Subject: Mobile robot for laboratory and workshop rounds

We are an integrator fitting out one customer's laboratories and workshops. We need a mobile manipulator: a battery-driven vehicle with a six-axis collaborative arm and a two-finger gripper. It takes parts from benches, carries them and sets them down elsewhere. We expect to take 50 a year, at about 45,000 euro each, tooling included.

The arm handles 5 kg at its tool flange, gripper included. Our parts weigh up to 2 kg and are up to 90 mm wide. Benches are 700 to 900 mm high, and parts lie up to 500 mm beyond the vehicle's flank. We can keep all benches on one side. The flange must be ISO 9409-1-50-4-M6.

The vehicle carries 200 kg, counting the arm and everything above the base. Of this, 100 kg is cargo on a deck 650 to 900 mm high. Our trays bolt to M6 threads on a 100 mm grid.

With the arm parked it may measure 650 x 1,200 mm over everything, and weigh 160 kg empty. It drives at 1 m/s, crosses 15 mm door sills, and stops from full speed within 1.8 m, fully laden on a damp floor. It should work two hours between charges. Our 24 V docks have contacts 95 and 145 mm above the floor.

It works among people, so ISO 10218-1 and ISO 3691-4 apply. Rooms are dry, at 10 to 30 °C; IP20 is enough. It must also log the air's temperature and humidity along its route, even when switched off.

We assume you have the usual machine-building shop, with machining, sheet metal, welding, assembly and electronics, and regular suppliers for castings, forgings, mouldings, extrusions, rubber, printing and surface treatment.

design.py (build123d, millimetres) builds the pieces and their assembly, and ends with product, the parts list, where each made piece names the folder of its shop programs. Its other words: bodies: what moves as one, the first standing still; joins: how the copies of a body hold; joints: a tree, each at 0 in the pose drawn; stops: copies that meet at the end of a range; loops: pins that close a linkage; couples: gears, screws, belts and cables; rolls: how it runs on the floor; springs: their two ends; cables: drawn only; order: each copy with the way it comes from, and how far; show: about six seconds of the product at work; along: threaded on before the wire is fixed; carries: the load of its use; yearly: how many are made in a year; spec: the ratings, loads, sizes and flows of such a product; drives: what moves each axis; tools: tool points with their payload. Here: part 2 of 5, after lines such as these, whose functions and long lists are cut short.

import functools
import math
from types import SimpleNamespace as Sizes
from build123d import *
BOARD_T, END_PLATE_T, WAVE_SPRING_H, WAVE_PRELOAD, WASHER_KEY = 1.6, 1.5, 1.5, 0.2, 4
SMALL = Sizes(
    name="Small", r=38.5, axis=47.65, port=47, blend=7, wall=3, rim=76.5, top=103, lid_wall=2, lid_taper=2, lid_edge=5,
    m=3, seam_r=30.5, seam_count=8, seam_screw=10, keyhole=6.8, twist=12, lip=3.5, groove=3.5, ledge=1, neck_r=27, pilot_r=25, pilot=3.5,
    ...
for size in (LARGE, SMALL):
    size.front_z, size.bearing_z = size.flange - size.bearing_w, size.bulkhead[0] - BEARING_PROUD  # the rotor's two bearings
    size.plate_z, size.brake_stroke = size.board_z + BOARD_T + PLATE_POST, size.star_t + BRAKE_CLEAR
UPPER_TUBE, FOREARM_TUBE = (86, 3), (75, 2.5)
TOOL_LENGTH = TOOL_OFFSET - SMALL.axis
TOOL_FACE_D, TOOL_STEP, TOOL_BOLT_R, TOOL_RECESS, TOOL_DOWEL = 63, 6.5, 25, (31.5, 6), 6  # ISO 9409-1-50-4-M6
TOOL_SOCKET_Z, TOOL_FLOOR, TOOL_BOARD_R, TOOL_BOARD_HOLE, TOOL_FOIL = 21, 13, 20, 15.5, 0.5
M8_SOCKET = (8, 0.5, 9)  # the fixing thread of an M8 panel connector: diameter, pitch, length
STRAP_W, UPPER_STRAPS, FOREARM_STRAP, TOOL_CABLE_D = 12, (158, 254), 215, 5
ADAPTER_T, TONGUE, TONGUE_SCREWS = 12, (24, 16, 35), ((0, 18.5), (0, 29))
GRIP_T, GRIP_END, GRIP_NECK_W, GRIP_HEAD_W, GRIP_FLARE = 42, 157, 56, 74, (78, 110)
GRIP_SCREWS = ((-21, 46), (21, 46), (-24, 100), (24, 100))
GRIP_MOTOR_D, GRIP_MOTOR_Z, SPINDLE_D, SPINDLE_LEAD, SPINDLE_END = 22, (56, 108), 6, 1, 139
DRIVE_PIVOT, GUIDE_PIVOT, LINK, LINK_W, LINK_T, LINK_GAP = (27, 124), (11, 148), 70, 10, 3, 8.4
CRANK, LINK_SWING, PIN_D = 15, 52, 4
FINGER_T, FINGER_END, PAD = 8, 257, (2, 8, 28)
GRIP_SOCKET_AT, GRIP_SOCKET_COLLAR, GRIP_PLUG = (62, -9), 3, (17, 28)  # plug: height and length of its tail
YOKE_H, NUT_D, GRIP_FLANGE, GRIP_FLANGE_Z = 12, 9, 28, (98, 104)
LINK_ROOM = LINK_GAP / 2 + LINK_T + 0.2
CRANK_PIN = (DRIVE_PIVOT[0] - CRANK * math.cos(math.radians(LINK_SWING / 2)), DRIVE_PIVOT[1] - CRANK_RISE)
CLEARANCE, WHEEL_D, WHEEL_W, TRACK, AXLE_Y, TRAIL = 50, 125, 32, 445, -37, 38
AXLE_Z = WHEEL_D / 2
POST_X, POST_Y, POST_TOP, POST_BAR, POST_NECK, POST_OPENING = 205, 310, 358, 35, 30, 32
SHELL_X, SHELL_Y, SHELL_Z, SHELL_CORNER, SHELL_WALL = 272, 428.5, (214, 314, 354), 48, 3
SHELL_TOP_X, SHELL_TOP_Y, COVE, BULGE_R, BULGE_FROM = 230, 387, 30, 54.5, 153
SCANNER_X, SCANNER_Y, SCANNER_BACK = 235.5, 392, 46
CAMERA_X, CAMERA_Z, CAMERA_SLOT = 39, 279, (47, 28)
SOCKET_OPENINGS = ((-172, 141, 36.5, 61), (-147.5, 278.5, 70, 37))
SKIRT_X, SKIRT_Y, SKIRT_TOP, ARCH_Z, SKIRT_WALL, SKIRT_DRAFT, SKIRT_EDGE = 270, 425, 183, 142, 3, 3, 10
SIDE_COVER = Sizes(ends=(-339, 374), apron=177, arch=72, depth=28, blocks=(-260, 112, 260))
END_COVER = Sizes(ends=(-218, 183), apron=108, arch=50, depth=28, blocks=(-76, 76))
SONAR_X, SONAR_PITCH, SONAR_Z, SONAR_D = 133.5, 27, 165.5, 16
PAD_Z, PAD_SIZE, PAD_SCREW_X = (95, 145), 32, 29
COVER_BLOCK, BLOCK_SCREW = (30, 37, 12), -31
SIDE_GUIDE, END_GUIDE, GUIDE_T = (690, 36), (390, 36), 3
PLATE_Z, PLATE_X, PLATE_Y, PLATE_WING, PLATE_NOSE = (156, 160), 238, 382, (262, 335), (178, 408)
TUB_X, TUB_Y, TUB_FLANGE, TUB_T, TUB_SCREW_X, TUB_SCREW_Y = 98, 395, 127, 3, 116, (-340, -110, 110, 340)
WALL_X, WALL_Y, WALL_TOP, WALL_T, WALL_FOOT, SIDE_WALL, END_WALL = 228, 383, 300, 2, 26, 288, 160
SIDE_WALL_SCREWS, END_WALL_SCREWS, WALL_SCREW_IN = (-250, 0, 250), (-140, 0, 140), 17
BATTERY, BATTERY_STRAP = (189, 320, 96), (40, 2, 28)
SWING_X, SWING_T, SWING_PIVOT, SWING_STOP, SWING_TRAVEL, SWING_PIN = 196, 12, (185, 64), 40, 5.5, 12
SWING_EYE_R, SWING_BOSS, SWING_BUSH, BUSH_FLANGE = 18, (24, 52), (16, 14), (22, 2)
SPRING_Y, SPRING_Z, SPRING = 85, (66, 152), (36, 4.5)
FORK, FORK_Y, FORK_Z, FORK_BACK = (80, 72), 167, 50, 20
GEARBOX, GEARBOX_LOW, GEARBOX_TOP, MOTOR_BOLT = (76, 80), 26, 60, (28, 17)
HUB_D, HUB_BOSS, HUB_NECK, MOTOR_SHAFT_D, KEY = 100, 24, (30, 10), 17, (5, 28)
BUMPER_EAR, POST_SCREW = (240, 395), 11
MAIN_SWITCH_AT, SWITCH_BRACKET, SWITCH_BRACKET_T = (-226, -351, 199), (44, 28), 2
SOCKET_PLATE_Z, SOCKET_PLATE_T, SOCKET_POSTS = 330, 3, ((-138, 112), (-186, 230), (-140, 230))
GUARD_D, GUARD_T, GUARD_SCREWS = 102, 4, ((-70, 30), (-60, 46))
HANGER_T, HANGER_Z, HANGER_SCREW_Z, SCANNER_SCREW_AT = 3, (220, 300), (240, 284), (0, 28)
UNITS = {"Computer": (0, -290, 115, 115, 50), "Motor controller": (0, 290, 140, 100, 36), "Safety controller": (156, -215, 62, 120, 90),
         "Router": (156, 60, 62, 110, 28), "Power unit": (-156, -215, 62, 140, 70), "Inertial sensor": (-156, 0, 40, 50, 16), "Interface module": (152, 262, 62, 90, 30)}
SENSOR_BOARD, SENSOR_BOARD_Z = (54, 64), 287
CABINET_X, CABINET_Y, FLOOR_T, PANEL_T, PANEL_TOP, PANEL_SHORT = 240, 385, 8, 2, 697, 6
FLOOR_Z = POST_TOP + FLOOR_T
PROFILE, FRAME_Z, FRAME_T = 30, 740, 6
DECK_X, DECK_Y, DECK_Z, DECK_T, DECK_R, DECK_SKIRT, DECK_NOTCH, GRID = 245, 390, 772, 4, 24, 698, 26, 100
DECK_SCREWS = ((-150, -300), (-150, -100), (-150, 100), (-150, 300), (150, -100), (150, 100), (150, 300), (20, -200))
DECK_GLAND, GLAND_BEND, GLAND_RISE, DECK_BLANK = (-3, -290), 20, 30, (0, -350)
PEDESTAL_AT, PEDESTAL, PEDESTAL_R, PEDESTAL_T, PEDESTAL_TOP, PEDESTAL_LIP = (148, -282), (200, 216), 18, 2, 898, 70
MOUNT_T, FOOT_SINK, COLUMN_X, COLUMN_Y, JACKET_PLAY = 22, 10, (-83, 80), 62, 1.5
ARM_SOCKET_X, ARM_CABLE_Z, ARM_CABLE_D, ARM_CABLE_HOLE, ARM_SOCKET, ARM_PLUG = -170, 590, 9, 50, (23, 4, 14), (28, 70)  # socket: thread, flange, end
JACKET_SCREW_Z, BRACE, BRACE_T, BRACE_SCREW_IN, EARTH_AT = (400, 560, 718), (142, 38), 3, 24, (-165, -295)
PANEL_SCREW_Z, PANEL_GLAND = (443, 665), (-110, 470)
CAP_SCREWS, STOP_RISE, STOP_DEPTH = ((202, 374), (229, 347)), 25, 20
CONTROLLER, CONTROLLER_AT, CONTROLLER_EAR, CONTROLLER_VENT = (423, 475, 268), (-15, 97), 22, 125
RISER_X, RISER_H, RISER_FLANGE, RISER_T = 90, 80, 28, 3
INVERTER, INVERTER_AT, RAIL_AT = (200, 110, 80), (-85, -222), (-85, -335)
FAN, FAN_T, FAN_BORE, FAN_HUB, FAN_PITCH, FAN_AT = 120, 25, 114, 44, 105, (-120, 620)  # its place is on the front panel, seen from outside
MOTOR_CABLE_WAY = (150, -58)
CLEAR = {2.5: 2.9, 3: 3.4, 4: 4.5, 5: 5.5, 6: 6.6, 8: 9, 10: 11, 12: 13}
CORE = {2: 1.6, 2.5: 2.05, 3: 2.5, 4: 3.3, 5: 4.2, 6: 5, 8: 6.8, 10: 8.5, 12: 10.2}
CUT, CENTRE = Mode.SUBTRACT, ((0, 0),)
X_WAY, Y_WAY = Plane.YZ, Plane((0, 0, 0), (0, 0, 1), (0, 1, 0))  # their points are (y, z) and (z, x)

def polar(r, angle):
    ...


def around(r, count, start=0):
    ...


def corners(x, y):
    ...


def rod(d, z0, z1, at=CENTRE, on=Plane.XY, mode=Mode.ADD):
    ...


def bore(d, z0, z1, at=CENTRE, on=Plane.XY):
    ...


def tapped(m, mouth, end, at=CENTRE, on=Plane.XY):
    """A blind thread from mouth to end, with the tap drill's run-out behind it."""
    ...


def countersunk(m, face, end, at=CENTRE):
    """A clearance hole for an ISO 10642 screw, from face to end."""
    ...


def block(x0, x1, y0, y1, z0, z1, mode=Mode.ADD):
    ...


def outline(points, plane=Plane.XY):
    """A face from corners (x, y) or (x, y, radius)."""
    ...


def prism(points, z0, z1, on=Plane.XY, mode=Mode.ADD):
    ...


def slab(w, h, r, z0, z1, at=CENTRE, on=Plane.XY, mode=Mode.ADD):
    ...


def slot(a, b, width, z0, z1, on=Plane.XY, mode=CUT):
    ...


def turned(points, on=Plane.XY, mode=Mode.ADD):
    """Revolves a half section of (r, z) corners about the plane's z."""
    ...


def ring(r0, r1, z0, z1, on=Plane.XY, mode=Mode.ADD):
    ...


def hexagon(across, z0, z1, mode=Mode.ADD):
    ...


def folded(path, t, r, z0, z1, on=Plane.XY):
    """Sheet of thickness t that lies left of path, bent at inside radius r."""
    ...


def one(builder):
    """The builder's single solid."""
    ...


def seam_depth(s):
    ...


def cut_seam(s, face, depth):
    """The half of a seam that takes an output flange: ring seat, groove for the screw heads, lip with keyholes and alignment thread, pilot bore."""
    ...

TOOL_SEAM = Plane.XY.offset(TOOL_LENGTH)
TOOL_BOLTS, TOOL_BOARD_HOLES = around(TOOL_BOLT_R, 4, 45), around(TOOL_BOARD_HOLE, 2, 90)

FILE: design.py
def make_tool_flange():
    with BuildPart() as flange:
        turned([(0, TOOL_RECESS[1]), (TOOL_RECESS[0] / 2, TOOL_RECESS[1]), (TOOL_RECESS[0] / 2, 0, 0.5), (TOOL_FACE_D / 2, 0, 0.5), (TOOL_FACE_D / 2, TOOL_STEP),
                (SMALL.r - 1, TOOL_STEP, 1), (SMALL.r - 1, TOOL_LENGTH), (0, TOOL_LENGTH)])
        cut_seam(SMALL, TOOL_SEAM, TOOL_LENGTH - TOOL_FLOOR)
        tapped(6, 0, 8, TOOL_BOLTS)
        bore(TOOL_DOWEL - 0.02, 0, 6.5, [(0, TOOL_BOLT_R)])
        tapped(2.5, TOOL_FLOOR, TOOL_FLOOR - 4.5, TOOL_BOARD_HOLES)
        bore(M8_SOCKET[0], 20, SMALL.r, [(0, TOOL_SOCKET_Z)], X_WAY)  # M8 x 0.5 for the tool socket
        block(SMALL.r - 2.5, SMALL.r, -15, 15, TOOL_SOCKET_Z - 5.5, TOOL_LENGTH - seam_depth(SMALL), CUT)
    return one(flange)


def make_tool_board():
    with BuildPart() as board:
        rod(2 * TOOL_BOARD_R, 0, BOARD_T)
        bore(2.7, 0, BOARD_T, TOOL_BOARD_HOLES)
    return one(board)


def make_tool_foil():
    """Keeps the tool board's underside off the flange."""
    with BuildPart() as foil:
        rod(2 * TOOL_BOARD_R + 2, 0, TOOL_FOIL)
        bore(CLEAR[2.5], 0, TOOL_FOIL, TOOL_BOARD_HOLES)
    return one(foil)


def make_tool_socket():
    """M8 eight-pin socket with its cap."""
    with BuildPart() as socket:
        d, _, length = M8_SOCKET
        turned([(0, -length), (d / 2, -length), (d / 2, 0), (5, 0), (5, 9, 0.5), (0, 9)])
    return one(socket)


def strap(tube):
    """Hook-and-loop band round a tube and the tool cable, which lies at +x."""
    r, cable = tube[0] / 2, TOOL_CABLE_D / 2 + 0.3

    def loop(grow):
        touch = math.degrees(math.acos((r - cable) / (r + cable)))
        a, b = polar(r + grow, touch), polar(cable + grow, touch)
        with BuildSketch() as sketch:
            with BuildLine():
                ThreePointArc(a, (-r - grow, 0), (a[0], -a[1]))
                Line((a[0], -a[1]), (r + cable + b[0], -b[1]))
                ThreePointArc((r + cable + b[0], -b[1]), (r + 2 * cable + grow, 0), (r + cable + b[0], b[1]))
                Line((r + cable + b[0], b[1]), a)
            make_face()
        return sketch.sketch

    with BuildPart() as band:
        extrude(loop(1.5), STRAP_W / 2, both=True)
        extrude(loop(0), STRAP_W / 2, both=True, mode=CUT)
    return one(band)


def make_upper_strap():
    return strap(UPPER_TUBE)


def make_forearm_strap():
    return strap(FOREARM_TUBE)


# ================================================================ gripper
# Its flat pieces are drawn in the plane of the fingers: x across, y along the tool, z through the thickness.
def make_gripper_adapter():
    with BuildPart() as adapter:
        turned([(0, -4), (TOOL_RECESS[0] / 2 - 0.02, -4, 0.5), (TOOL_RECESS[0] / 2 - 0.02, 0), (TOOL_FACE_D / 2, 0, 0.5), (TOOL_FACE_D / 2, ADAPTER_T), (0, ADAPTER_T)])
        slab(TONGUE[0] - 0.1, TONGUE[1], 3, ADAPTER_T, TONGUE[2])  # the two shells clamp its flats
        bore(CLEAR[6], 0, ADAPTER_T, TOOL_BOLTS)
        bore(10.5, ADAPTER_T - 6.5, ADAPTER_T, TOOL_BOLTS)
        bore(TOOL_DOWEL + 0.05, 0, ADAPTER_T, [(0, TOOL_BOLT_R)])
        bore(CLEAR[5], -TONGUE[1], TONGUE[1], [(z, x) for x, z in TONGUE_SCREWS], Y_WAY)
    return one(adapter)


def mirrored(half):
    return [*half, *[(-p[0], *p[1:]) for p in half[::-1]]]


GRIP_OUTLINE = mirrored([(GRIP_NECK_W / 2, ADAPTER_T, 4), (GRIP_NECK_W / 2, GRIP_FLARE[0], 40), (GRIP_HEAD_W / 2, GRIP_FLARE[1], 30), (GRIP_HEAD_W / 2, GRIP_END - 22, 20), (GRIP_HEAD_W / 2 - 12, GRIP_END, 8)])
GRIP_PIVOTS = [(side * x, y) for x, y in (DRIVE_PIVOT, GUIDE_PIVOT) for side in (1, -1)]
# Pockets of a gripper shell, from its parting face: x0, x1, y0, y1, depth
GRIP_POCKETS = [(-TONGUE[0] / 2, TONGUE[0] / 2, 0, TONGUE[2] + 3.5, TONGUE[1] / 2), (-15, 15, TONGUE[2] + 6, GRIP_MOTOR_Z[0] + 14, 17),
                (-GRIP_MOTOR_D / 2 - 0.05, GRIP_MOTOR_D / 2 + 0.05, GRIP_MOTOR_Z[0], GRIP_MOTOR_Z[1] + 4, GRIP_MOTOR_D / 2 + 0.05), (-50, 50, GRIP_MOTOR_Z[1], 180, LINK_ROOM)]


GRIP_GROOVE = (GRIP_FLANGE + 6, GRIP_FLANGE_Z[1] - GRIP_FLANGE_Z[0] + 0.08, 2.7)


def gripper_shell(front):
    """It lies on its outer face, with the parting face at z = 0."""
    with BuildPart() as shell:
        prism(GRIP_OUTLINE, -GRIP_T / 2, 0)
        fillet(shell.faces().sort_by(Axis.Z)[0].edges(), 3)
        for x0, x1, y0, y1, depth in GRIP_POCKETS:
            slab(x1 - x0, y1 - y0, 3.5, -depth, 0, [((x0 + x1) / 2, (y0 + y1) / 2)], mode=CUT)
        slab(*GRIP_GROOVE, -GRIP_FLANGE / 2 - 0.05, 0, [(0, sum(GRIP_FLANGE_Z) / 2)], mode=CUT)  # takes the motor's flange, and so the spindle's thrust and torque
        bore(PIN_D + 0.04, -LINK_ROOM - 8.2, -LINK_ROOM, GRIP_PIVOTS)
        if front:
            for m, at in ((3, GRIP_SCREWS), (5, TONGUE_SCREWS)):
                bore(CLEAR[m], -GRIP_T / 2, 0, at)
                bore(1.5 * m + 1.5, -GRIP_T / 2, -GRIP_T / 2 + m + 0.5, at)
        else:
            tapped(3, 0, -9, GRIP_SCREWS)
            bore(5, -GRIP_T / 2, 0, TONGUE_SCREWS)
            bore(M8_SOCKET[0], -GRIP_NECK_W / 2, -14, [GRIP_SOCKET_AT], X_WAY)  # M8 x 0.5 for the cable's socket
    return one(shell)


def make_gripper_front():
    return gripper_shell(True)


def make_gripper_back():
    return gripper_shell(False)


LINK_CRANK = (CRANK_PIN[0] - DRIVE_PIVOT[0], CRANK_PIN[1] - DRIVE_PIVOT[1])


def make_drive_link():
    with BuildPart() as link:
        slot((0, 0), (0, LINK), LINK_W, 0, LINK_T, mode=Mode.ADD)
        slot((0, 0), LINK_CRANK, LINK_W - 1.5, 0, LINK_T, mode=Mode.ADD)
        bore(PIN_D - 0.02, 0, LINK_T, [(0, 0), (0, LINK), LINK_CRANK])
    return one(link)


def make_guide_link():
    with BuildPart() as link:
        slot((0, 0), (0, LINK), LINK_W, 0, LINK_T, mode=Mode.ADD)
        bore(PIN_D - 0.02, 0, LINK_T, [(0, 0), (0, LINK)])
    return one(link)


FINGER_PINS = [(x, y + LINK) for x, y in (DRIVE_PIVOT, GUIDE_PIVOT)]


def make_finger():
    (ox, oy), (ix, iy), face = *FINGER_PINS, PAD[0] + 0.1
    with BuildPart() as finger:
        prism([(ox - 4, oy - 7, 5), (ox + 6, oy - 7, 5), (ox + 6, oy + 8, 8), (ix + 4, iy + 12, 10), (ix + 2, FINGER_END, 3), (face, FINGER_END), (face, iy - 4, 4)], -FINGER_T / 2, FINGER_T / 2)
        bore(PIN_D + 0.04, -FINGER_T, FINGER_T, FINGER_PINS)
    return one(finger)


def make_finger_pad():
    with BuildPart() as pad:
        slab(PAD[2], PAD[1], 2, 0, PAD[0])
    return one(pad)


def make_yoke():
    """Carries the lead screw's nut; the links' crank pins run in its two slots."""
    with BuildPart() as yoke:
        block(-6.2, 6.2, -YOKE_H / 2, YOKE_H / 2, -LINK_ROOM + 0.1, LINK_ROOM - 0.1)
        block(-17, 17, -YOKE_H / 2, YOKE_H / 2, -FINGER_T / 2, FINGER_T / 2)
        for side in (1, -1):
            slot((side * 11, 0), (side * 20, 0), PIN_D + 0.06, -FINGER_T, FINGER_T)
        bore(NUT_D + 0.05, -YOKE_H, YOKE_H, on=Y_WAY)
    return one(yoke)


def make_gripper_motor():
    with BuildPart() as motor:
        rod(GRIP_MOTOR_D, *GRIP_MOTOR_Z, on=Y_WAY)
        slab(GRIP_FLANGE, GRIP_FLANGE, 2, *GRIP_FLANGE_Z, on=Y_WAY)
        bore(SPINDLE_D + 0.1, GRIP_MOTOR_Z[1] - 10, GRIP_MOTOR_Z[1], on=Y_WAY)
    return one(motor)


def make_gripper_spindle():
    with BuildPart() as spindle:
        rod(SPINDLE_D, GRIP_MOTOR_Z[1] - 10, SPINDLE_END, on=Y_WAY)
    return one(spindle)


def make_gripper_nut():
    with BuildPart() as nut:
        ring(SPINDLE_D / 2 + 0.05, NUT_D / 2, -YOKE_H / 2, YOKE_H / 2, Y_WAY)
    return one(nut)


def make_gripper_driver():
    with BuildPart() as driver:
        block(-12, 12, TONGUE[2] + 7, GRIP_MOTOR_Z[0] - 1, -17, -9)
    return one(driver)


def make_gripper_socket():
    """M8 four-pin panel connector, IEC 61076-2-104; the shell's side is z = 0."""
    d, _, length = M8_SOCKET
    with BuildPart() as socket:
        turned([(0, -length), (d / 2, -length, 0.3), (d / 2, GRIP_SOCKET_COLLAR + 7, 0.3), (0, GRIP_SOCKET_COLLAR + 7)])
        hexagon(10, 0, GRIP_SOCKET_COLLAR)
    return one(socket)


def make_gripper_plug():
    """Right-angle plug, moulded on the outside cable; its bend relief points to the wrist, and its ring nut takes the cable's pull."""
    height, length = GRIP_PLUG
    with BuildPart() as plug:
        turned([(4, 0), (5, 0, 0.3), (5, 10, 0.3), (4.4, 10), (4.4, 11), (5, 11), (5, height + 5, 1), (0, height + 5), (0, 8), (4, 8)])
        turned([(0, 0), (4.5, 0), (4.5, 15), (3.2, length), (0, length)], Plane((0, 0, height), (0, 0, 1), (-1, 0, 0)))
    return one(plug)


# ================================================================ driving base: covers
def shell_plan(inset, z):
    """Seen from above: two plain corners, and two that swell over the scanners."""
    x, y, r, plain = SHELL_X - inset, SHELL_Y - inset, BULGE_R - inset, SHELL_CORNER - inset
    centre = Vector(-SCANNER_X, SCANNER_Y)

    def run_in(start, outward):
        """The hollow arc from a straight side to the bulge: its middle and its end."""
        reach = start - centre
        radius = (reach.dot(reach) - r * r) / (2 * (r - reach.dot(outward)))
        pivot = start + outward * radius
        end = centre + (pivot - centre).normalized() * r
        return pivot + ((start + end) / 2 - pivot).normalized() * radius, end

    side, nose = Vector(-x, BULGE_FROM), Vector(0, y)
    (side_mid, side_end), (nose_mid, nose_end) = run_in(side, Vector(-1, 0)), run_in(nose, Vector(0, 1))
    with BuildSketch(Plane.XY.offset(z)) as plan:
        with BuildLine():
            for s in (1, -1):
                ThreePointArc(side * s, side_mid * s, side_end * s)
                ThreePointArc(side_end * s, (centre + Vector(*polar(r, 135))) * s, nose_end * s)
                ThreePointArc(nose_end * s, nose_mid * s, nose * s)
                Line(nose * s, Vector(x - plain, y) * s)
                RadiusArc(Vector(x - plain, y) * s, Vector(x, y - plain) * s, plain)
                Line(Vector(x, y - plain) * s, side * -s)
        make_face()
    return plan.sketch


def shell_body(inset):
    """The top shell as a solid, inset from its outer face."""
    low, shoulder, top = SHELL_Z[0], SHELL_Z[1] - inset, SHELL_Z[2] - inset
    with BuildPart() as body:
        loft([shell_plan(inset, low), shell_plan(inset + (shoulder - low) * math.tan(math.radians(1.2)), shoulder)], ruled=True)
        fillet(body.faces().sort_by(Axis.Z)[-1].edges(), 8 - inset)
        slab(2 * (SHELL_TOP_X - inset), 2 * (SHELL_TOP_Y - inset), 10 - inset, shoulder, top)
        fillet(body.faces().filter_by(Plane.XY).sort_by(Axis.Z)[-2].inner_wires()[0].edges(), COVE + inset)
        fillet(body.faces().sort_by(Axis.Z)[-1].edges(), 7 - inset)
    return one(body)


POSTS = corners(POST_X, POST_Y)


def make_top_shell():
    with BuildPart() as shell:
        add(shell_body(0))
        add(shell_body(SHELL_WALL), mode=CUT)
        slab(POST_OPENING, POST_OPENING, 3, SHELL_Z[2] - SHELL_WALL - 0.5, POST_TOP, POSTS, mode=CUT)
        for x, y, w, length in SOCKET_OPENINGS:
            slab(w, length, 3, SHELL_Z[2] - SHELL_WALL - 0.5, POST_TOP, [(x, y)], mode=CUT)
        for side in (1, -1):
            straight = (CAMERA_SLOT[0] - CAMERA_SLOT[1]) / 2
            slot((CAMERA_Z, side * CAMERA_X - straight), (CAMERA_Z, side * CAMERA_X + straight), CAMERA_SLOT[1], SHELL_Y - 12, SHELL_Y + 12, Y_WAY)
    return one(shell)


# A lower cover lies on its open side: x along it, y the height above the floor, z outward.
def skirt_body(c, inset):
    def rim(z):
        k = inset + z * math.tan(math.radians(SKIRT_DRAFT))
        (x0, x1), apron, low, arch, top, round_ = c.ends, c.apron - k, CLEARANCE + k, ARCH_Z + k, SKIRT_TOP - k, 14 - k
        return outline([(x0 + k, top, round_), (x0 + k, arch, round_), (-apron, arch, c.arch + k), (-apron, low, round_), (apron, low, round_), (apron, arch, c.arch + k),
                        (x1 - k, arch, round_), (x1 - k, top, round_)], Plane.XY.offset(z))

    with BuildPart() as body:
        loft([rim(0), rim(c.depth - inset)], ruled=True)
        fillet(body.faces().sort_by(Axis.Z)[-1].edges(), SKIRT_EDGE - inset)
    return one(body)


SONARS = [(side * SONAR_X + k * SONAR_PITCH / 2, SONAR_Z) for side in (1, -1) for k in (1, -1)]
PAD_SCREWS = [(side * PAD_SCREW_X, z) for z in PAD_Z for side in (1, -1)]


def make_side_cover():
    with BuildPart() as cover:
        add(skirt_body(SIDE_COVER, 0))
        add(skirt_body(SIDE_COVER, SKIRT_WALL), mode=CUT)
    return one(cover)


def make_rear_cover():
    with BuildPart() as cover:
        add(skirt_body(END_COVER, 0))
        add(skirt_body(END_COVER, SKIRT_WALL), mode=CUT)
        bore(SONAR_D + 0.2, END_COVER.depth - 6, END_COVER.depth, SONARS)
    return one(cover)


def make_front_cover():
    with BuildPart() as cover:
        add(make_rear_cover())
        slab(PAD_SIZE + 1, PAD_SIZE + 1, 4, END_COVER.depth - 6, END_COVER.depth, [(0, z) for z in PAD_Z], mode=CUT)
        bore(CLEAR[4], END_COVER.depth - 6, END_COVER.depth, PAD_SCREWS)
    return one(cover)


def make_cover_block():
    """Glued inside a lower cover at y = 0; it stands on the chassis plate, and is screwed to it from below."""
    with BuildPart() as lug:
        block(-COVER_BLOCK[0] / 2, COVER_BLOCK[0] / 2, -COVER_BLOCK[1], 0, 0, COVER_BLOCK[2])
        bore(5.6, 0, COVER_BLOCK[2], [(0, BLOCK_SCREW)])
    return one(lug)


def make_side_light_guide():
    with BuildPart() as guide:
        slab(*SIDE_GUIDE, 2, 0, GUIDE_T)
    return one(guide)


def make_end_light_guide():
    with BuildPart() as guide:
        slab(*END_GUIDE, 2, 0, GUIDE_T)
    return one(guide)


def make_side_light_strip():
    with BuildPart() as strip:
        block(-SIDE_WALL + 4, SIDE_WALL - 4, 0, 2.5, 0, 10)
    return one(strip)


def make_end_light_strip():
    with BuildPart() as strip:
        block(-END_WALL + 4, END_WALL - 4, 0, 2.5, 0, 10)
    return one(strip)


def make_bumper():
    """Drawn at the front right corner."""
    x0, y0 = -END_COVER.ends[0] + 1, SIDE_COVER.ends[1] + 1
    with BuildPart() as bumper:
        prism([(x0, y0), (SKIRT_X, y0), (SKIRT_X, SKIRT_Y, 44), (x0, SKIRT_Y)], ARCH_Z, SKIRT_TOP)
        rims = bumper.edges().filter_by(Plane.XY)
        fillet([e for e in rims if e.center().X > x0 + 1 and e.center().Y > y0 + 1], 9)
        block(x0, BUMPER_EAR[0] + 14.3, y0, BUMPER_EAR[1] + 14.3, PLATE_Z[0], PLATE_Z[1] + 0.3, CUT)
        bore(CLEAR[4], ARCH_Z, PLATE_Z[1] + 6, [BUMPER_EAR])
        bore(8.5, ARCH_Z, PLATE_Z[0] - 6, [BUMPER_EAR])
    return one(bumper)


def make_sonar():
    """Two transducers on their board, which lies behind the cover's wall."""
    with BuildPart() as sonar:
        block(-22, 22, -3.5, 8, -11, -9)
        for x in (SONAR_PITCH / 2, -SONAR_PITCH / 2):
            turned([(0, -9), (SONAR_D / 2, -9), (SONAR_D / 2, 1, 0.5), (5.5, 1), (5.5, -1), (0, -1)], Plane.XY.shift_origin((x, 0, 0)))
    return one(sonar)


def make_corner_sonar():
    with BuildPart() as sonar:
        block(0, 9, -13, 13, 0, 66)
        rod(SONAR_D, 9, 13, [(0, 20), (0, 47)], X_WAY)
        bore(4, 0, 7, [(0, 8), (0, 58)], X_WAY)
    return one(sonar)


def make_charging_pad():
    with BuildPart() as pad:
        slab(76, 36, 3, -SKIRT_WALL - 8, -SKIRT_WALL)
        slab(PAD_SIZE, PAD_SIZE, 4, -SKIRT_WALL, 0.5)
        bore(4, -SKIRT_WALL - 8, 0, [(PAD_SCREW_X, 0), (-PAD_SCREW_X, 0)])
    return one(pad)


def make_sensor_board():
    with BuildPart() as board:
        slab(*SENSOR_BOARD, 2, 0, BOARD_T)
    return one(board)


def make_sensor_pad():
    with BuildPart() as pad:
        slab(SENSOR_BOARD[0] - 6, 40, 2, 0, 4)
    return one(pad)


# ================================================================ driving base: chassis
def both_ends(points):
    """Points and their twins half a turn round."""
    return [*points, *[(-x, -y) for x, y in points]]


def both_sides(points):
    return [*points, *[(-x, y) for x, y in points]]


TUB_SCREWS = both_sides([(TUB_SCREW_X, y) for y in TUB_SCREW_Y])
WALL_SCREWS = both_ends([*[(WALL_X - WALL_SCREW_IN, y) for y in SIDE_WALL_SCREWS], *[(x, WALL_Y - WALL_SCREW_IN) for x in END_WALL_SCREWS]])
COVER_SCREWS = both_ends([*[(SKIRT_X - SKIRT_WALL + BLOCK_SCREW, y) for y in SIDE_COVER.blocks], *[(x, SKIRT_Y - SKIRT_WALL + BLOCK_SCREW) for x in END_COVER.blocks]])
FORK_SCREWS = [(x, y) for x in (-28, 0) for y in (-24, 24)]
POST_SCREWS = both_ends([(POST_SCREW, POST_SCREW)])
POST_HOLES = [(x + u, y + v) for x, y in POSTS for u, v in POST_SCREWS]
SWITCH_SCREWS = [(MAIN_SWITCH_AT[0] + SWITCH_BRACKET[1] - 9, MAIN_SWITCH_AT[1] + y) for y in (-14, 4)]

GUARD_HOLES = both_ends([(SCANNER_X + x, -SCANNER_Y + y) for x, y in GUARD_SCREWS])
BATTERY_SCREWS = both_ends([(0, BATTERY[1] / 2 + 20)])
CORNER_SONAR_AT, TUB_WINDOW = (380, CLEARANCE + 12), (332, 78)


def fork_screws(side):
    return [(side * (SWING_X + x), FORK_Y + y) for x, y in FORK_SCREWS]


def unit_screws(name):
    x, y, _, length, _ = UNITS[name]
    return [(x, y + side * (length / 2 - 10)) for side in (1, -1)]


def make_chassis_plate():
    (wing_x, wing_y), (nose_x, nose_y), (ear_x, ear_y) = PLATE_WING, PLATE_NOSE, BUMPER_EAR
    half = [(wing_x, -wing_y + 12, 3), (wing_x, wing_y, 3), (PLATE_X, wing_y, 3), (PLATE_X, ear_y - 14, 3), (ear_x + 14, ear_y - 14, 3), (ear_x + 14, ear_y + 14, 12), (ear_x - 14, ear_y + 14, 3),
            (ear_x - 14, PLATE_Y, 3), (nose_x, PLATE_Y, 3), (nose_x, nose_y, 3), (-nose_x + 12, nose_y, 3), (-nose_x + 12, PLATE_Y - 12, 3), (-PLATE_X + 24, wing_y + 3, 3), (-PLATE_X, wing_y + 3, 3), (-PLATE_X, wing_y - 12, 3)]
    with BuildPart() as plate:
        prism([*half, *[(-x, -y, r) for x, y, r in half]], *PLATE_Z)
        slab(BATTERY[0] + 4, BATTERY[1] + 70, 10, *PLATE_Z, mode=CUT)
        bore(CLEAR[12], *PLATE_Z, POSTS)
        countersunk(4, *PLATE_Z, POST_HOLES)
        bore(6, *PLATE_Z, SOCKET_POSTS)
        bore(CLEAR[6], *PLATE_Z, TUB_SCREWS + fork_screws(1) + fork_screws(-1) + both_sides([(SWING_X, SPRING_Y)]))
        bore(CLEAR[4], *PLATE_Z, [p for name in UNITS for p in unit_screws(name)] + COVER_SCREWS)
        bore(4, *PLATE_Z, WALL_SCREWS + GUARD_HOLES + both_ends([BUMPER_EAR, *SWITCH_SCREWS]))
        bore(24, *PLATE_Z, both_sides([MOTOR_CABLE_WAY]))
    return one(plate)


def cable_bush(d, depth):
    with BuildPart() as bush:
        turned([(0.38 * d, 1.5), (d / 2 + 2, 1.5), (d / 2 + 2, 0), (d / 2 + 0.15, 0), (d / 2 + 0.15, -depth - 0.4, 0.3), (0.38 * d, -depth - 0.4)])
    return one(bush)


def make_wide_grommet():
    return cable_bush(24, PLATE_Z[1] - PLATE_Z[0])


def make_pedestal_grommet():
    """The arm's plug passes through it."""
    return cable_bush(ARM_CABLE_HOLE, PEDESTAL_T)


def make_wall_grommet():
    return cable_bush(6, WALL_T)


def make_battery_tub():
    top = PLATE_Z[0] - TUB_T
    with BuildPart() as tub:
        folded([(-TUB_FLANGE, top), (-TUB_X, top), (-TUB_X, CLEARANCE), (TUB_X, CLEARANCE), (TUB_X, top), (TUB_FLANGE, top)], TUB_T, 3, -TUB_Y, TUB_Y, Plane.XZ)
        bore(CLEAR[6], top, PLATE_Z[0], TUB_SCREWS)
        countersunk(4, CLEARANCE, CLEARANCE + TUB_T, BATTERY_SCREWS)
        slab(14, 24, 4, CLEARANCE, CLEARANCE + TUB_T, both_ends([(x, TUB_Y) for x in END_COVER.blocks]), mode=CUT)  # a driver reaches the end covers' screws here
        bore(CLEAR[4], -TUB_X, TUB_X, [(CORNER_SONAR_AT[0], CORNER_SONAR_AT[1] + z) for z in (8, 58)], X_WAY)
        bore(8, -TUB_X, TUB_X, [(CORNER_SONAR_AT[0], CORNER_SONAR_AT[1] + 33)], X_WAY)
        slab(18, 18, 1, -TUB_X, TUB_X, [TUB_WINDOW], X_WAY, CUT)
    return one(tub)


def make_switch_bracket():
    (x, y, z), (width, foot) = MAIN_SWITCH_AT, SWITCH_BRACKET
    with BuildPart() as bracket:
        folded([(x, z + width / 2), (x, PLATE_Z[1]), (x + foot, PLATE_Z[1])], SWITCH_BRACKET_T, 2, -y - width / 2, -y + width / 2, Plane.XZ)
        bore(22.3, x, x + SWITCH_BRACKET_T, [(y, z)], X_WAY)
        bore(CLEAR[4], PLATE_Z[1], PLATE_Z[1] + SWITCH_BRACKET_T, SWITCH_SCREWS)
    return one(bracket)


def make_main_switch():
    """Its body lies behind the bracket, at z < 0; the knob is reached from outside, in the gap under the shell's rear left corner."""
    with BuildPart() as switch:
        turned([(0, -42), (20, -42), (20, 0), (11, 0), (11, 10), (0, 10)])
        slab(19, 8, 3, 10, 22)
    return one(switch)


def make_charge_socket():
    """For the cable charger, in the gap under the shell's front right corner: it revives a flat battery where the vehicle stands"""
    with BuildPart() as socket:
        turned([(0, -30), (14, -30), (14, 0), (11, 0), (11, 12), (8, 12, 0.5), (8, -6), (0, -6)])
        block(7, 9, -1.5, 1.5, -6, 12)  # keys the plug
    return one(socket)


def make_battery():
    with BuildPart() as battery:
        slab(BATTERY[0], BATTERY[1], 6, 0, BATTERY[2])
        chamfer(battery.faces().sort_by(Axis.Z)[0].edges(), 3)
        rod(12, BATTERY[2], BATTERY[2] + 8, both_sides([(55, -140)]))
    return one(battery)


def make_battery_strap():
    width, t, foot = BATTERY_STRAP
    y, z = BATTERY[1] / 2 + 2, BATTERY[2]
    with BuildPart() as band:
        folded([(-y - foot, 0), (-y, 0), (-y, z), (y, z), (y, 0), (y + foot, 0)], t, 2, -width / 2, width / 2, X_WAY)
        bore(CLEAR[4], 0, t, BATTERY_SCREWS)
    return one(band)


STRIP_LEAD, SONAR_LEADS = (28, 40), [(12, 115), (12, -115)]


def wall(half, screws):
    """It stands on the chassis plate, with its outer face at y = 0."""
    folded([(-WALL_FOOT, 0), (0, 0), (0, WALL_TOP - PLATE_Z[1])], WALL_T, 2, -half, half, X_WAY)
    bore(CLEAR[4], 0, WALL_T, [(x, -WALL_SCREW_IN) for x in screws])
    bore(6, -WALL_T, 0, [STRIP_LEAD], Y_WAY)  # for the light strip's lead


def make_side_wall():
    with BuildPart() as part:
        wall(SIDE_WALL, SIDE_WALL_SCREWS)
    return one(part)


CAMERA_SCREWS = [(CAMERA_Z - PLATE_Z[1], side * CAMERA_X + x) for side in (1, -1) for x in (-22, 22)]


def make_end_wall():
    with BuildPart() as part:
        wall(END_WALL, END_WALL_SCREWS)
        bore(CLEAR[3], -WALL_T, 0, CAMERA_SCREWS, Y_WAY)
        bore(6, -WALL_T, 0, SONAR_LEADS, Y_WAY)  # for the sonars' leads
        bore(14, -WALL_T, 0, [(CAMERA_Z - PLATE_Z[1], side * CAMERA_X) for side in (1, -1)], Y_WAY)
    return one(part)


def make_depth_camera():
    with BuildPart() as camera:
        slab(34, 64, 10, 0, 30, on=Y_WAY)
        slot((0, -9), (0, 9), 26, 30, 40, Y_WAY, Mode.ADD)
        bore(3, 0, 8, [(0, -22), (0, 22)], Y_WAY)
    return one(camera)


HANGER_SCREW_Y = -6
POST_SHOULDER = SHELL_Z[2] - SHELL_WALL


def make_load_post():
    with BuildPart() as post:
        block(-POST_BAR / 2, POST_BAR / 2, -POST_BAR / 2, POST_BAR / 2, PLATE_Z[1], POST_SHOULDER)
        slab(POST_NECK, POST_NECK, 3, POST_SHOULDER, POST_TOP)
        tapped(10, POST_TOP, POST_TOP - 22)
        tapped(12, PLATE_Z[1], PLATE_Z[1] + 24)
        tapped(4, PLATE_Z[1], PLATE_Z[1] + 10, POST_SCREWS)  # these two set the post's turn, and with it the scanner's aim
        tapped(5, POST_BAR / 2, POST_BAR / 2 - 10, [(-HANGER_SCREW_Y, z) for z in HANGER_SCREW_Z], X_WAY)
    return one(post)


SCANNER_SCREWS, SCANNER_PLUG = [(-y, z) for y in SCANNER_SCREW_AT for z in HANGER_SCREW_Z], (-20, 262)


def make_scanner():
    """Safety laser scanner, head down; it looks along +x."""
    with BuildPart() as scanner:
        turned([(0, PLATE_Z[0]), (45, PLATE_Z[0], 1), (46.5, 172), (46.5, 175), (33, 203), (33, 206), (46, 210), (46, 214), (0, 214)])
        prism([(-SCANNER_BACK, -47, 4), (47, -47, 46), (47, 47, 46), (-SCANNER_BACK, 47, 4)], 214, 304)
        bore(5, -SCANNER_BACK, -SCANNER_BACK + 10, SCANNER_SCREWS, X_WAY)
    return one(scanner)


# The rear right scanner looks out along the diagonal.
SCANNER_PLANE = Plane((SCANNER_X, -SCANNER_Y, 0), (1, -1, 0), (0, 0, 1))
SCANNER_WAY = Plane(SCANNER_PLANE.origin, SCANNER_PLANE.y_dir, SCANNER_PLANE.x_dir)


def make_scanner_hanger():
    x, back = POST_X + POST_BAR / 2, SCANNER_BACK + HANGER_T
    tip = SCANNER_PLANE.from_local_coords((-back, -42, 0))
    knee = (x, tip.Y + x - tip.X)
    with BuildPart() as hanger:
        folded([(x, -POST_Y + POST_BAR / 2), knee, (tip.X, tip.Y)], HANGER_T, 3, *HANGER_Z)
        bore(CLEAR[5], x, x + HANGER_T, [(-POST_Y - HANGER_SCREW_Y, z) for z in HANGER_SCREW_Z], X_WAY)
        bore(CLEAR[5], -back - 1, -SCANNER_BACK + 1, SCANNER_SCREWS, SCANNER_WAY)
        bore(12, -back - 1, -SCANNER_BACK + 1, [SCANNER_PLUG], SCANNER_WAY)
    return one(hanger)


def make_scanner_guard():
    with BuildPart() as guard:
        rod(GUARD_D, 0, GUARD_T)
        prism([(-40, 10), (-93, 26, 7), (-63, 57, 7), (-25, 38)], 0, GUARD_T)
        bore(CLEAR[4], 0, GUARD_T, GUARD_SCREWS)
    return one(guard)


def unit(name):
    """A cased unit with a terminal strip on top and two threads underneath."""
    _, _, w, length, h = UNITS[name]
    with BuildPart() as case:
        slab(w, length, 4, 0, h)
        block(-w / 2 + 6, w / 2 - 6, -6, 6, h, h + 8)
        bore(4, 0, 10, [(0, side * (length / 2 - 10)) for side in (1, -1)])
    return one(case)


def make_computer():
    return unit("Computer")


def make_motor_controller():
    return unit("Motor controller")


def make_safety_controller():
    return unit("Safety controller")


def make_router():
    return unit("Router")


def make_power_unit():
    return unit("Power unit")


def make_inertial_sensor():
    return unit("Inertial sensor")


def make_interface_module():
    return unit("Interface module")


def socket_screws(w, length):
    return both_ends([(w / 2 - 3, 0) if w > length else (0, length / 2 - 3)])


SOCKET_FOOT = SOCKET_PLATE_Z + SOCKET_PLATE_T - SHELL_Z[2]
SOCKET_HOLES = [(x + u, y + v) for x, y, w, length in SOCKET_OPENINGS for u, v in socket_screws(w, length)]


def make_socket_plate():
    """Stands on the chassis plate on three spacers, and takes the plugs' push and pull off the shell."""
    with BuildPart() as plate:
        prism([(-197, 100, 5), (-126, 100, 5), (-126, 236, 10), (-104, 254, 5), (-104, 303, 5), (-185, 303, 3), (-185, 256, 5), (-197, 244, 5)], 0, SOCKET_PLATE_T)
        for x, y, w, length in SOCKET_OPENINGS:
            slab(w - 17, length - 17, 3, 0, SOCKET_PLATE_T, [(x, y)], mode=CUT)
        bore(CLEAR[4], 0, SOCKET_PLATE_T, SOCKET_HOLES)
        bore(CLEAR[6], 0, SOCKET_PLATE_T, SOCKET_POSTS)
    return one(plate)


def socket_block(w, length):
    """It stands on the socket plate and fills an opening in the shell's top, which is z = 0."""
    with BuildPart() as socket:
        slab(w + 4, length + 4, 3, SOCKET_FOOT, -SHELL_WALL - 0.5)
        slab(w - 2.4, length - 2.4, 3, -SHELL_WALL - 0.5, 0)
        rod(16, 0, 3, [(k * w / 4, 0) if w > length else (0, k * length / 4) for k in (1, -1)])
        bore(4, SOCKET_FOOT, SOCKET_FOOT + 10, socket_screws(w, length))
    return one(socket)


def make_power_socket():
    return socket_block(*SOCKET_OPENINGS[0][2:])


def make_signal_socket():
    return socket_block(*SOCKET_OPENINGS[1][2:])


# ================================================================ driving base: wheels
def make_caster_head():
    with BuildPart() as head:
        turned([(0, 146), (32, 146, 2), (32, PLATE_Z[0]), (6, PLATE_Z[0]), (6, PLATE_Z[0] + 22, 1), (0, PLATE_Z[0] + 22)])
    return one(head)


def make_caster_fork():
    with BuildPart() as fork:
        turned([(0, 129), (30, 129, 2), (30, 145.9), (0, 145.9)])
        for x in (18, -21):
            prism([(21, 132), (24, 104, 10), (-TRAIL, AXLE_Z - 26, 8), (-TRAIL - 26, AXLE_Z - 2, 8), (-21, 110, 10), (-21, 132)], x, x + 3, X_WAY)
        rod(10, -21, 21, [(-TRAIL, AXLE_Z)], X_WAY)
        for x in (21, -25):
            rod(19, x, x + 4, [(-TRAIL, AXLE_Z)], X_WAY)
        for x in (21, -22.5):  # a pressed rib across each leg
            slot((5 - TRAIL, AXLE_Z + 28), (29 - TRAIL, AXLE_Z + 12), 5, x, x + 1.5, X_WAY, Mode.ADD)
    return one(fork)


def make_caster_wheel():
    with BuildPart() as wheel:
        turned([(5.05, -17.8), (12, -17.8), (14, -11), (42, -11), (44, -15), (50, -15), (50, 15), (44, 15), (42, 11), (14, 11), (12, 17.8), (5.05, 17.8)], X_WAY)
    return one(wheel)


def tyre(edge):
    with BuildPart() as band:
        revolve(outline([(-WHEEL_W / 2, HUB_D / 2), (WHEEL_W / 2, HUB_D / 2), (WHEEL_W / 2, AXLE_Z, edge), (-WHEEL_W / 2, AXLE_Z, edge)]), Axis.X)
    return one(band)


def make_caster_tyre():
    return tyre(9)


def make_drive_tyre():
    return tyre(4)


HUB_SECTION = [(MOTOR_SHAFT_D / 2 + 0.01, -HUB_NECK[1], 0.5), (HUB_NECK[0] / 2, -HUB_NECK[1], 0.5), (HUB_NECK[0] / 2, 0), (HUB_D / 2 - 0.03, 0, 1), (HUB_D / 2 - 0.03, WHEEL_W, 1),
               (40, WHEEL_W), (40, HUB_BOSS), (MOTOR_SHAFT_D / 2 + 0.01, HUB_BOSS, 0.5)]
KEY_ENDS = (2 - HUB_NECK[1] + KEY[0] / 2, 2 - HUB_NECK[1] + KEY[1] - KEY[0] / 2)
HUB_HOLES = around(28, 6, 30)


def make_drive_hub():
    """Its rim's inner face is z = 0; the neck reaches into the swing arm. At 30 N m the key bears with 67 MPa."""
    with BuildPart() as hub:
        turned(HUB_SECTION)
        block(0, MOTOR_SHAFT_D / 2 + 2.3, -KEY[0] / 2, KEY[0] / 2, -HUB_NECK[1], HUB_BOSS, CUT)  # DIN 6885 keyway
        bore(16, 0, HUB_BOSS, HUB_HOLES)
    return one(hub)


def make_hub_key():
    with BuildPart() as key:
        slot(*[(0, z) for z in KEY_ENDS], KEY[0], MOTOR_SHAFT_D / 2 - 3, MOTOR_SHAFT_D / 2 + 2, X_WAY, Mode.ADD)
    return one(key)


def make_hub_washer():
    with BuildPart() as washer:
        ring(3.2, 12, 0, 2)
    return one(washer)


# The gear motor stands on its mounting face, with its shaft along +z; its motor points to +x, the front.
HUB_Z = (TRACK - WHEEL_W) / 2 - (SWING_X - SWING_T / 2)
MOTOR_BOLTS = corners(*MOTOR_BOLT)


def gear_motor(side):
    with BuildPart() as motor:
        slab(GEARBOX[0], GEARBOX_TOP + GEARBOX_LOW, 8, -GEARBOX[1], 0, [(0, side * (GEARBOX_TOP - GEARBOX_LOW) / 2)])
        rod(40, 0, 3)
        rod(62, GEARBOX[0] / 2, GEARBOX[0] / 2 + 120, [(side * 28, -48)], X_WAY)
        bore(22.1, -30, 3)
        bore(6, -14, 0, MOTOR_BOLTS)
    return one(motor)


def make_right_gear_motor():
    return gear_motor(1)


def make_left_gear_motor():
    return gear_motor(-1)


def motor_shaft():
    with BuildPart() as shaft:
        turned([(0, -30), (11, -30), (11, HUB_Z - HUB_NECK[1]), (MOTOR_SHAFT_D / 2, HUB_Z - HUB_NECK[1]), (MOTOR_SHAFT_D / 2, HUB_Z + 23.5, 0.5), (0, HUB_Z + 23.5)])
        slot(*[(0, HUB_Z + z) for z in KEY_ENDS], KEY[0] - 0.02, MOTOR_SHAFT_D / 2 - 3, 10, X_WAY)
        bore(6, HUB_Z + 7, HUB_Z + 24)
    return one(shaft)


def make_right_motor_shaft():
    return motor_shaft()


def make_left_motor_shaft():
    return motor_shaft()


# The swing arm's origin is the wheel's axle; x points to the front, y up. It is 222 long, and lets the wheel rise and drop 21, for a 20 sill.
SWING_EYE = (SWING_PIVOT[0] - AXLE_Y, SWING_PIVOT[1] - AXLE_Z)
SWING_WINDOW = round(SWING_PIN + 2 * SWING_STOP * math.sin(math.radians(SWING_TRAVEL)), 1)


def make_swing_arm():
    (ex, ey), sx, sy, r = SWING_EYE, SPRING_Y - AXLE_Y, SPRING_Z[0] - AXLE_Z, SWING_EYE_R
    tab, seat, pad, window = SPRING[0] / 2 - SPRING[1] - 3, SPRING[0] / 2 + 5, GEARBOX[0] / 2, ex - SWING_STOP
    with BuildPart() as arm:
        prism([(-pad, -GEARBOX_LOW, 8), (sx + seat, -GEARBOX_LOW, 60), (window, ey - r, 60), (ex + r, ey - r, r - 1), (ex + r, ey + r, r - 1), (window - 12, ey + r, 12), (sx + seat, sy, 3),
               (sx + tab, sy), (sx + tab, sy + 12, 3), (sx - tab, sy + 12, 3), (sx - tab, sy), (sx - seat, sy, 3), (pad, GEARBOX_LOW + 2, 20), (-pad, GEARBOX_LOW + 2, 8)], 0, SWING_T)
        bore(40.5, 0, SWING_T)
        bore(CLEAR[6], 0, SWING_T, MOTOR_BOLTS)
        bore(SWING_BOSS[0] + 0.2, 0, SWING_T, [SWING_EYE])
        bore(SWING_WINDOW, 0, SWING_T, [(window, ey)])
    return one(arm)


SWING_BOSS_SECTION = [(r, z, 0.5) for r, z in ((SWING_BUSH[0] / 2, -SWING_BOSS[1] / 2), (SWING_BOSS[0] / 2, -SWING_BOSS[1] / 2), (SWING_BOSS[0] / 2, SWING_BOSS[1] / 2), (SWING_BUSH[0] / 2, SWING_BOSS[1] / 2))]
# Pressed in, a bush closes by 0.03, which leaves 0.05 on the pin. Its flange lies on z = 0.
SWING_BUSH_SECTION = [(SWING_PIN / 2 + 0.05, -SWING_BUSH[1], 0.3), (SWING_BUSH[0] / 2 + 0.02, -SWING_BUSH[1], 0.5), (SWING_BUSH[0] / 2 + 0.02, 0), (BUSH_FLANGE[0] / 2, 0),
                      (BUSH_FLANGE[0] / 2, BUSH_FLANGE[1], 0.3), (SWING_PIN / 2 + 0.05, BUSH_FLANGE[1], 0.3)]
SPRING_SEAT_SECTION = [(3, 0), (SPRING[0] / 2 + 1, 0, 0.3), (SPRING[0] / 2 + 1, -4, 0.3), (SPRING[0] / 2 - SPRING[1] - 1, -4), (SPRING[0] / 2 - SPRING[1] - 1, -16, 1.5), (3, -16)]


def make_swing_boss():
    with BuildPart() as boss:
        turned(SWING_BOSS_SECTION)
    return one(boss)


def make_swing_bush():
    with BuildPart() as bush:
        turned(SWING_BUSH_SECTION)
    return one(bush)


FORK_PINS = [(SWING_PIVOT[0] - FORK_Y, SWING_PIVOT[1]), (SWING_PIVOT[0] - FORK_Y - SWING_STOP, SWING_PIVOT[1])]
FORK_GAP = SWING_BOSS[1] + 2 * BUSH_FLANGE[1] + 0.3


def make_swing_fork():
    x, roof = FORK_GAP / 2, PLATE_Z[0] - FORK_BACK
    with BuildPart() as fork:
        block(-FORK[0] / 2, FORK[0] / 2, -FORK[1] / 2, FORK[1] / 2, FORK_Z, PLATE_Z[0])
        prism([(-x, FORK_Z), (x, FORK_Z), (x, roof, 12), (-x, roof, 12)], -FORK[1], FORK[1], Plane.XZ, CUT)
        bore(SWING_PIN - 0.03, -FORK[0], FORK[0], FORK_PINS, X_WAY)
        tapped(6, PLATE_Z[0], PLATE_Z[0] - 14, sorted(set(both_sides(FORK_SCREWS))))
    return one(fork)


def make_spring_seat():
    with BuildPart() as seat:
        turned(SPRING_SEAT_SECTION)
    return one(seat)


def make_wheel_spring():
    """470 N as fitted. With the drive's weight that is 250 N on the wheel, and 3 N more or less for each mm that it rises or drops."""
    with BuildPart() as spring:
        ring(SPRING[0] / 2 - SPRING[1], SPRING[0] / 2, 0, SPRING_Z[1] - SPRING_Z[0])
    return one(spring)


# ================================================================ cabinet
PEDESTAL_X, PEDESTAL_Y = PEDESTAL_AT[0] - PEDESTAL[0] / 2, PEDESTAL_AT[1] + PEDESTAL[1] / 2  # its two inner faces
UPRIGHT_X, UPRIGHT_Y = CABINET_X - PROFILE / 2, CABINET_Y - PROFILE / 2
UPRIGHTS = [(UPRIGHT_X, UPRIGHT_Y), (-UPRIGHT_X, UPRIGHT_Y), (-UPRIGHT_X, -UPRIGHT_Y), (PEDESTAL_X - 17, -UPRIGHT_Y), (UPRIGHT_X, PEDESTAL_Y + 17)]
COLUMN_SPOTS = [(x, side * COLUMN_Y) for x in COLUMN_X for side in (1, -1)]  # the jacket is screwed against the inner two
COLUMNS = [(PEDESTAL_AT[0] + x, PEDESTAL_AT[1] + y) for x, y in COLUMN_SPOTS]
BRACE_SCREWS = [(PEDESTAL_X - BRACE_SCREW_IN, PEDESTAL_AT[1] + side * (COLUMN_Y - 12)) for side in (1, -1)]
EAR_SCREWS, RISER_SCREWS = corners(RISER_X + RISER_FLANGE - 10, CONTROLLER[1] / 2 + CONTROLLER_EAR - 10), corners(RISER_X - RISER_FLANGE + 10, CONTROLLER[1] / 2 - 30)
CONTROLLER_SCREWS = [(CONTROLLER_AT[0] + x, CONTROLLER_AT[1] + y) for x, y in RISER_SCREWS]
INVERTER_SCREWS = [(INVERTER_AT[0] + side * (INVERTER[0] / 2 + 9), INVERTER_AT[1]) for side in (1, -1)]
RAIL_SCREWS = [(RAIL_AT[0] + side * 65, RAIL_AT[1]) for side in (1, -1)]
MOUNT_Z = (PEDESTAL_TOP - MOUNT_T, PEDESTAL_TOP)
FRAME_TOP = FRAME_Z + FRAME_T
LIFTING_EYES = [(183, 355), (-183, 355), (-183, -355), (185, -140)]  # close to four uprights, round the cabinet's centre of gravity


def make_cabinet_floor():
    with BuildPart() as floor:
        prism([(CABINET_X, CABINET_Y, 2), (-CABINET_X, CABINET_Y, 2), (-CABINET_X, -CABINET_Y, 2), (PEDESTAL_AT[0], -CABINET_Y), (CABINET_X, PEDESTAL_AT[1])], POST_TOP, FLOOR_Z)
        slab(*PEDESTAL, PEDESTAL_R, POST_TOP, FLOOR_Z, [PEDESTAL_AT])
        bore(CLEAR[10], POST_TOP, FLOOR_Z, POSTS)
        countersunk(8, POST_TOP, FLOOR_Z, UPRIGHTS + COLUMNS)
        bore(5, POST_TOP, FLOOR_Z, CONTROLLER_SCREWS + INVERTER_SCREWS + RAIL_SCREWS + [EARTH_AT])
        for x, y, w, length in SOCKET_OPENINGS:
            slab(w, length, 5, POST_TOP, FLOOR_Z, [(x, y)], mode=CUT)
    return one(floor)


def profile_section():
    """30 x 30 with four 8 mm T-slots."""
    side = [(15, -15), (15, -4), (12.8, -4), (12.8, -8.2), (9.5, -8.2), (6, -4.5), (6, 4.5), (9.5, 8.2), (12.8, 8.2), (12.8, 4), (15, 4)]
    return [point for turn in range(4) for x, y in side for point in [[(x, y), (-y, x), (-x, -y), (y, -x)][turn]]]


def profile(length):
    with BuildPart() as bar:
        prism(profile_section(), 0, length)
        bore(CORE[8], 0, length)
        bore(8, 0, 22)
        bore(8, length - 22, length)
    return one(bar)


def make_upright():
    return profile(FRAME_Z - FLOOR_Z)


def make_column():
    return profile(MOUNT_Z[0] - FLOOR_Z)


def make_slot_nut():
    """M5 nut for an 8 mm T-slot; z = 0 is the profile's face, and the slot runs along x. Its sprung ball bears on the slot's floor, so it stays where it is put."""
    with BuildPart() as nut:
        prism([(3.9, -0.4), (3.9, -2.2), (7.5, -2.2), (7.5, -5), (4.5, -8), (-4.5, -8), (-7.5, -5), (-7.5, -2.2), (-3.9, -2.2), (-3.9, -0.4)], -8, 8, X_WAY)
        with Locations((5.5, 0, -7)):
            Sphere(2)
        bore(5, -8, 0)
    return one(nut)


# From the front right corner to the front left one
CAP_TURN = Pos(-DECK_X, DECK_Y) * Rot(0, 0, 90) * Pos(-DECK_X, -DECK_Y)
CAP_HOLES = [*both_ends(CAP_SCREWS), *[(-x, y) for x, y in CAP_SCREWS]]


def make_top_frame():
    x, y = PEDESTAL_X - 0.5, PEDESTAL_Y + 0.5
    with BuildPart() as frame:
        prism([(CABINET_X, CABINET_Y, 2), (-CABINET_X, CABINET_Y, 2), (-CABINET_X, -CABINET_Y, 2), (x, -CABINET_Y, 2), (x, y, 3), (CABINET_X, y, 2)], FRAME_Z, FRAME_TOP)
        slab(250, 470, 20, FRAME_Z, FRAME_TOP, [(0, 105)], mode=CUT)
        slab(125, 190, 20, FRAME_Z, FRAME_TOP, [(-60, -250)], mode=CUT)
        countersunk(8, FRAME_TOP, FRAME_Z, UPRIGHTS)
        bore(14, FRAME_Z, FRAME_TOP, POSTS[::2])  # a long key reaches two of the floor's screws through these
        bore(8, FRAME_Z, FRAME_TOP, LIFTING_EYES)  # M8 for a hoist's eye bolts, once arm and deck are off
        bore(4, FRAME_Z, FRAME_TOP, [*DECK_SCREWS, *CAP_HOLES])
        bore(5, FRAME_Z, FRAME_TOP, BRACE_SCREWS)
    return one(frame)


def deck_grid():
    spots = [(GRID * i, GRID * (j + 0.5)) for i in range(-2, 3) for j in range(-4, 4)]
    return [(x, y) for x, y in spots if x < PEDESTAL_X - 15 or y > PEDESTAL_Y + 15]


def make_deck():
    """One sheet, with its four edges bent down."""
    x, y, under, r = DECK_X - DECK_T, DECK_Y - DECK_T, DECK_Z - DECK_T, DECK_R - DECK_T
    nx, ny, px, py = DECK_X - DECK_NOTCH, DECK_Y - DECK_NOTCH, PEDESTAL_X - 0.5, PEDESTAL_Y + 0.5
    with BuildPart() as deck:
        prism([(nx, ny), (-nx, ny), (-nx, -ny), (px, -ny), (px, py), (nx, py)], under, DECK_Z)
        folded([(nx, under), (x, under), (x, DECK_SKIRT)], DECK_T, r, -ny, -py, Plane.XZ)
        folded([(-x, DECK_SKIRT), (-x, under), (-nx, under)], DECK_T, r, -ny, ny, Plane.XZ)
        folded([(ny, under), (y, under), (y, DECK_SKIRT)], DECK_T, r, -nx, nx, X_WAY)
        folded([(-y, DECK_SKIRT), (-y, under), (-ny, under)], DECK_T, r, -nx, px, X_WAY)
        bore(6, under, DECK_Z, deck_grid())
        countersunk(4, DECK_Z, under, DECK_SCREWS)
        bore(16.2, under, DECK_Z, [DECK_GLAND])
    return one(deck)


# A stop button's panel face on the front right corner cap; z outward.
STOP_FACE = Plane(Pos(DECK_X - 7, DECK_Y - 7, DECK_Z - 6) * Rot(0, 0, 45) * Rot(0, 90 - STOP_RISE, 0))


def corner_cap(button):
    """Drawn at the front right corner."""
    nx, ny = DECK_X - DECK_NOTCH + 0.3, DECK_Y - DECK_NOTCH + 0.3
    with BuildPart() as cap:
        block(nx - 40, DECK_X + 1, ny - 40, DECK_Y + 1, DECK_SKIRT, DECK_Z + 1)
        top = cap.faces().sort_by(Axis.Z)[-1].edges()
        fillet([top.sort_by(Axis.X)[-1], top.sort_by(Axis.Y)[-1]], DECK_R)
        prism([(nx, ny), (DECK_X + 1, ny), (DECK_X + 1, DECK_Y + 1, 12), (nx, DECK_Y + 1)], DECK_SKIRT, DECK_Z + 1, mode=Mode.INTERSECT)
        block(0, CABINET_X + 0.4, 0, CABINET_Y + 0.4, 0, FRAME_TOP, CUT)
        prism([(nx - 24, ny - 24), (DECK_X - 9, ny - 24), (DECK_X - 9, DECK_Y - 9), (nx - 24, DECK_Y - 9)], FRAME_TOP, FRAME_TOP + 8)
        bore(CLEAR[4], FRAME_TOP, FRAME_TOP + 8, CAP_SCREWS)
        if button:
            rod(21, -9, 0, on=STOP_FACE)
            bore(40, 0, 20, on=STOP_FACE)
            bore(18.1, -12, 0, on=STOP_FACE)
            bore(16.4, -STOP_DEPTH - 6, 0, on=STOP_FACE)
            bore(13, -45, 0, on=Plane(STOP_FACE.offset(2 - STOP_DEPTH).origin, z_dir=(1, 1, 0)))  # the switch's lead turns freely here as it is screwed in
    return one(cap)


def make_stop_cap():
    return corner_cap(True)


def make_corner_cap():
    return corner_cap(False)


def make_stop_switch():
    """The short kind, with its contact block in the body; its lead ends in a plug under the deck."""
    with BuildPart() as switch:
        turned([(0, -STOP_DEPTH), (7, -STOP_DEPTH), (7, -14), (8, -14), (8, 0), (11.5, 0), (11.5, 4, 1), (8, 7), (4.05, 7), (4.05, 0), (0, 0)])
    return one(switch)


def make_stop_button():
    with BuildPart() as button:
        turned([(0, 3), (4, 3), (4, 10), (13, 10, 0.5), (13, 15), (10, 19), (0, 20.5)])
    return one(button)


def panel_plan(name):
    """A panel seen from outside: its left and right edge, and its screws' places across."""
    x, y = CABINET_X - PANEL_SHORT, CABINET_Y - PANEL_SHORT
    return {"Rear": (-x, PEDESTAL_X - 0.5, (-UPRIGHT_X, UPRIGHTS[3][0])), "Right": (PEDESTAL_Y + 0.5, y, (UPRIGHTS[4][1], UPRIGHT_Y)),
            "Front": (-x, x, (-UPRIGHT_X, UPRIGHT_X)), "Left": (-y, y, (-UPRIGHT_Y, UPRIGHT_Y))}[name]


def panel(name):
    x0, x1, screws = panel_plan(name)
    block(x0, x1, POST_TOP, PANEL_TOP, 0, PANEL_T)
    bore(CLEAR[5], 0, PANEL_T, [(x, z) for x in screws for z in PANEL_SCREW_Z])


def make_rear_panel():
    with BuildPart() as sheet:
        panel("Rear")
        bore(16.2, 0, PANEL_T, [PANEL_GLAND])
    return one(sheet)


def make_right_panel():
    with BuildPart() as sheet:
        panel("Right")
    return one(sheet)


FAN_HOLES = corners(FAN_PITCH / 2, FAN_PITCH / 2)
FAN_SCREWS = [(FAN_AT[0] + x, FAN_AT[1] + z) for x, z in FAN_HOLES]
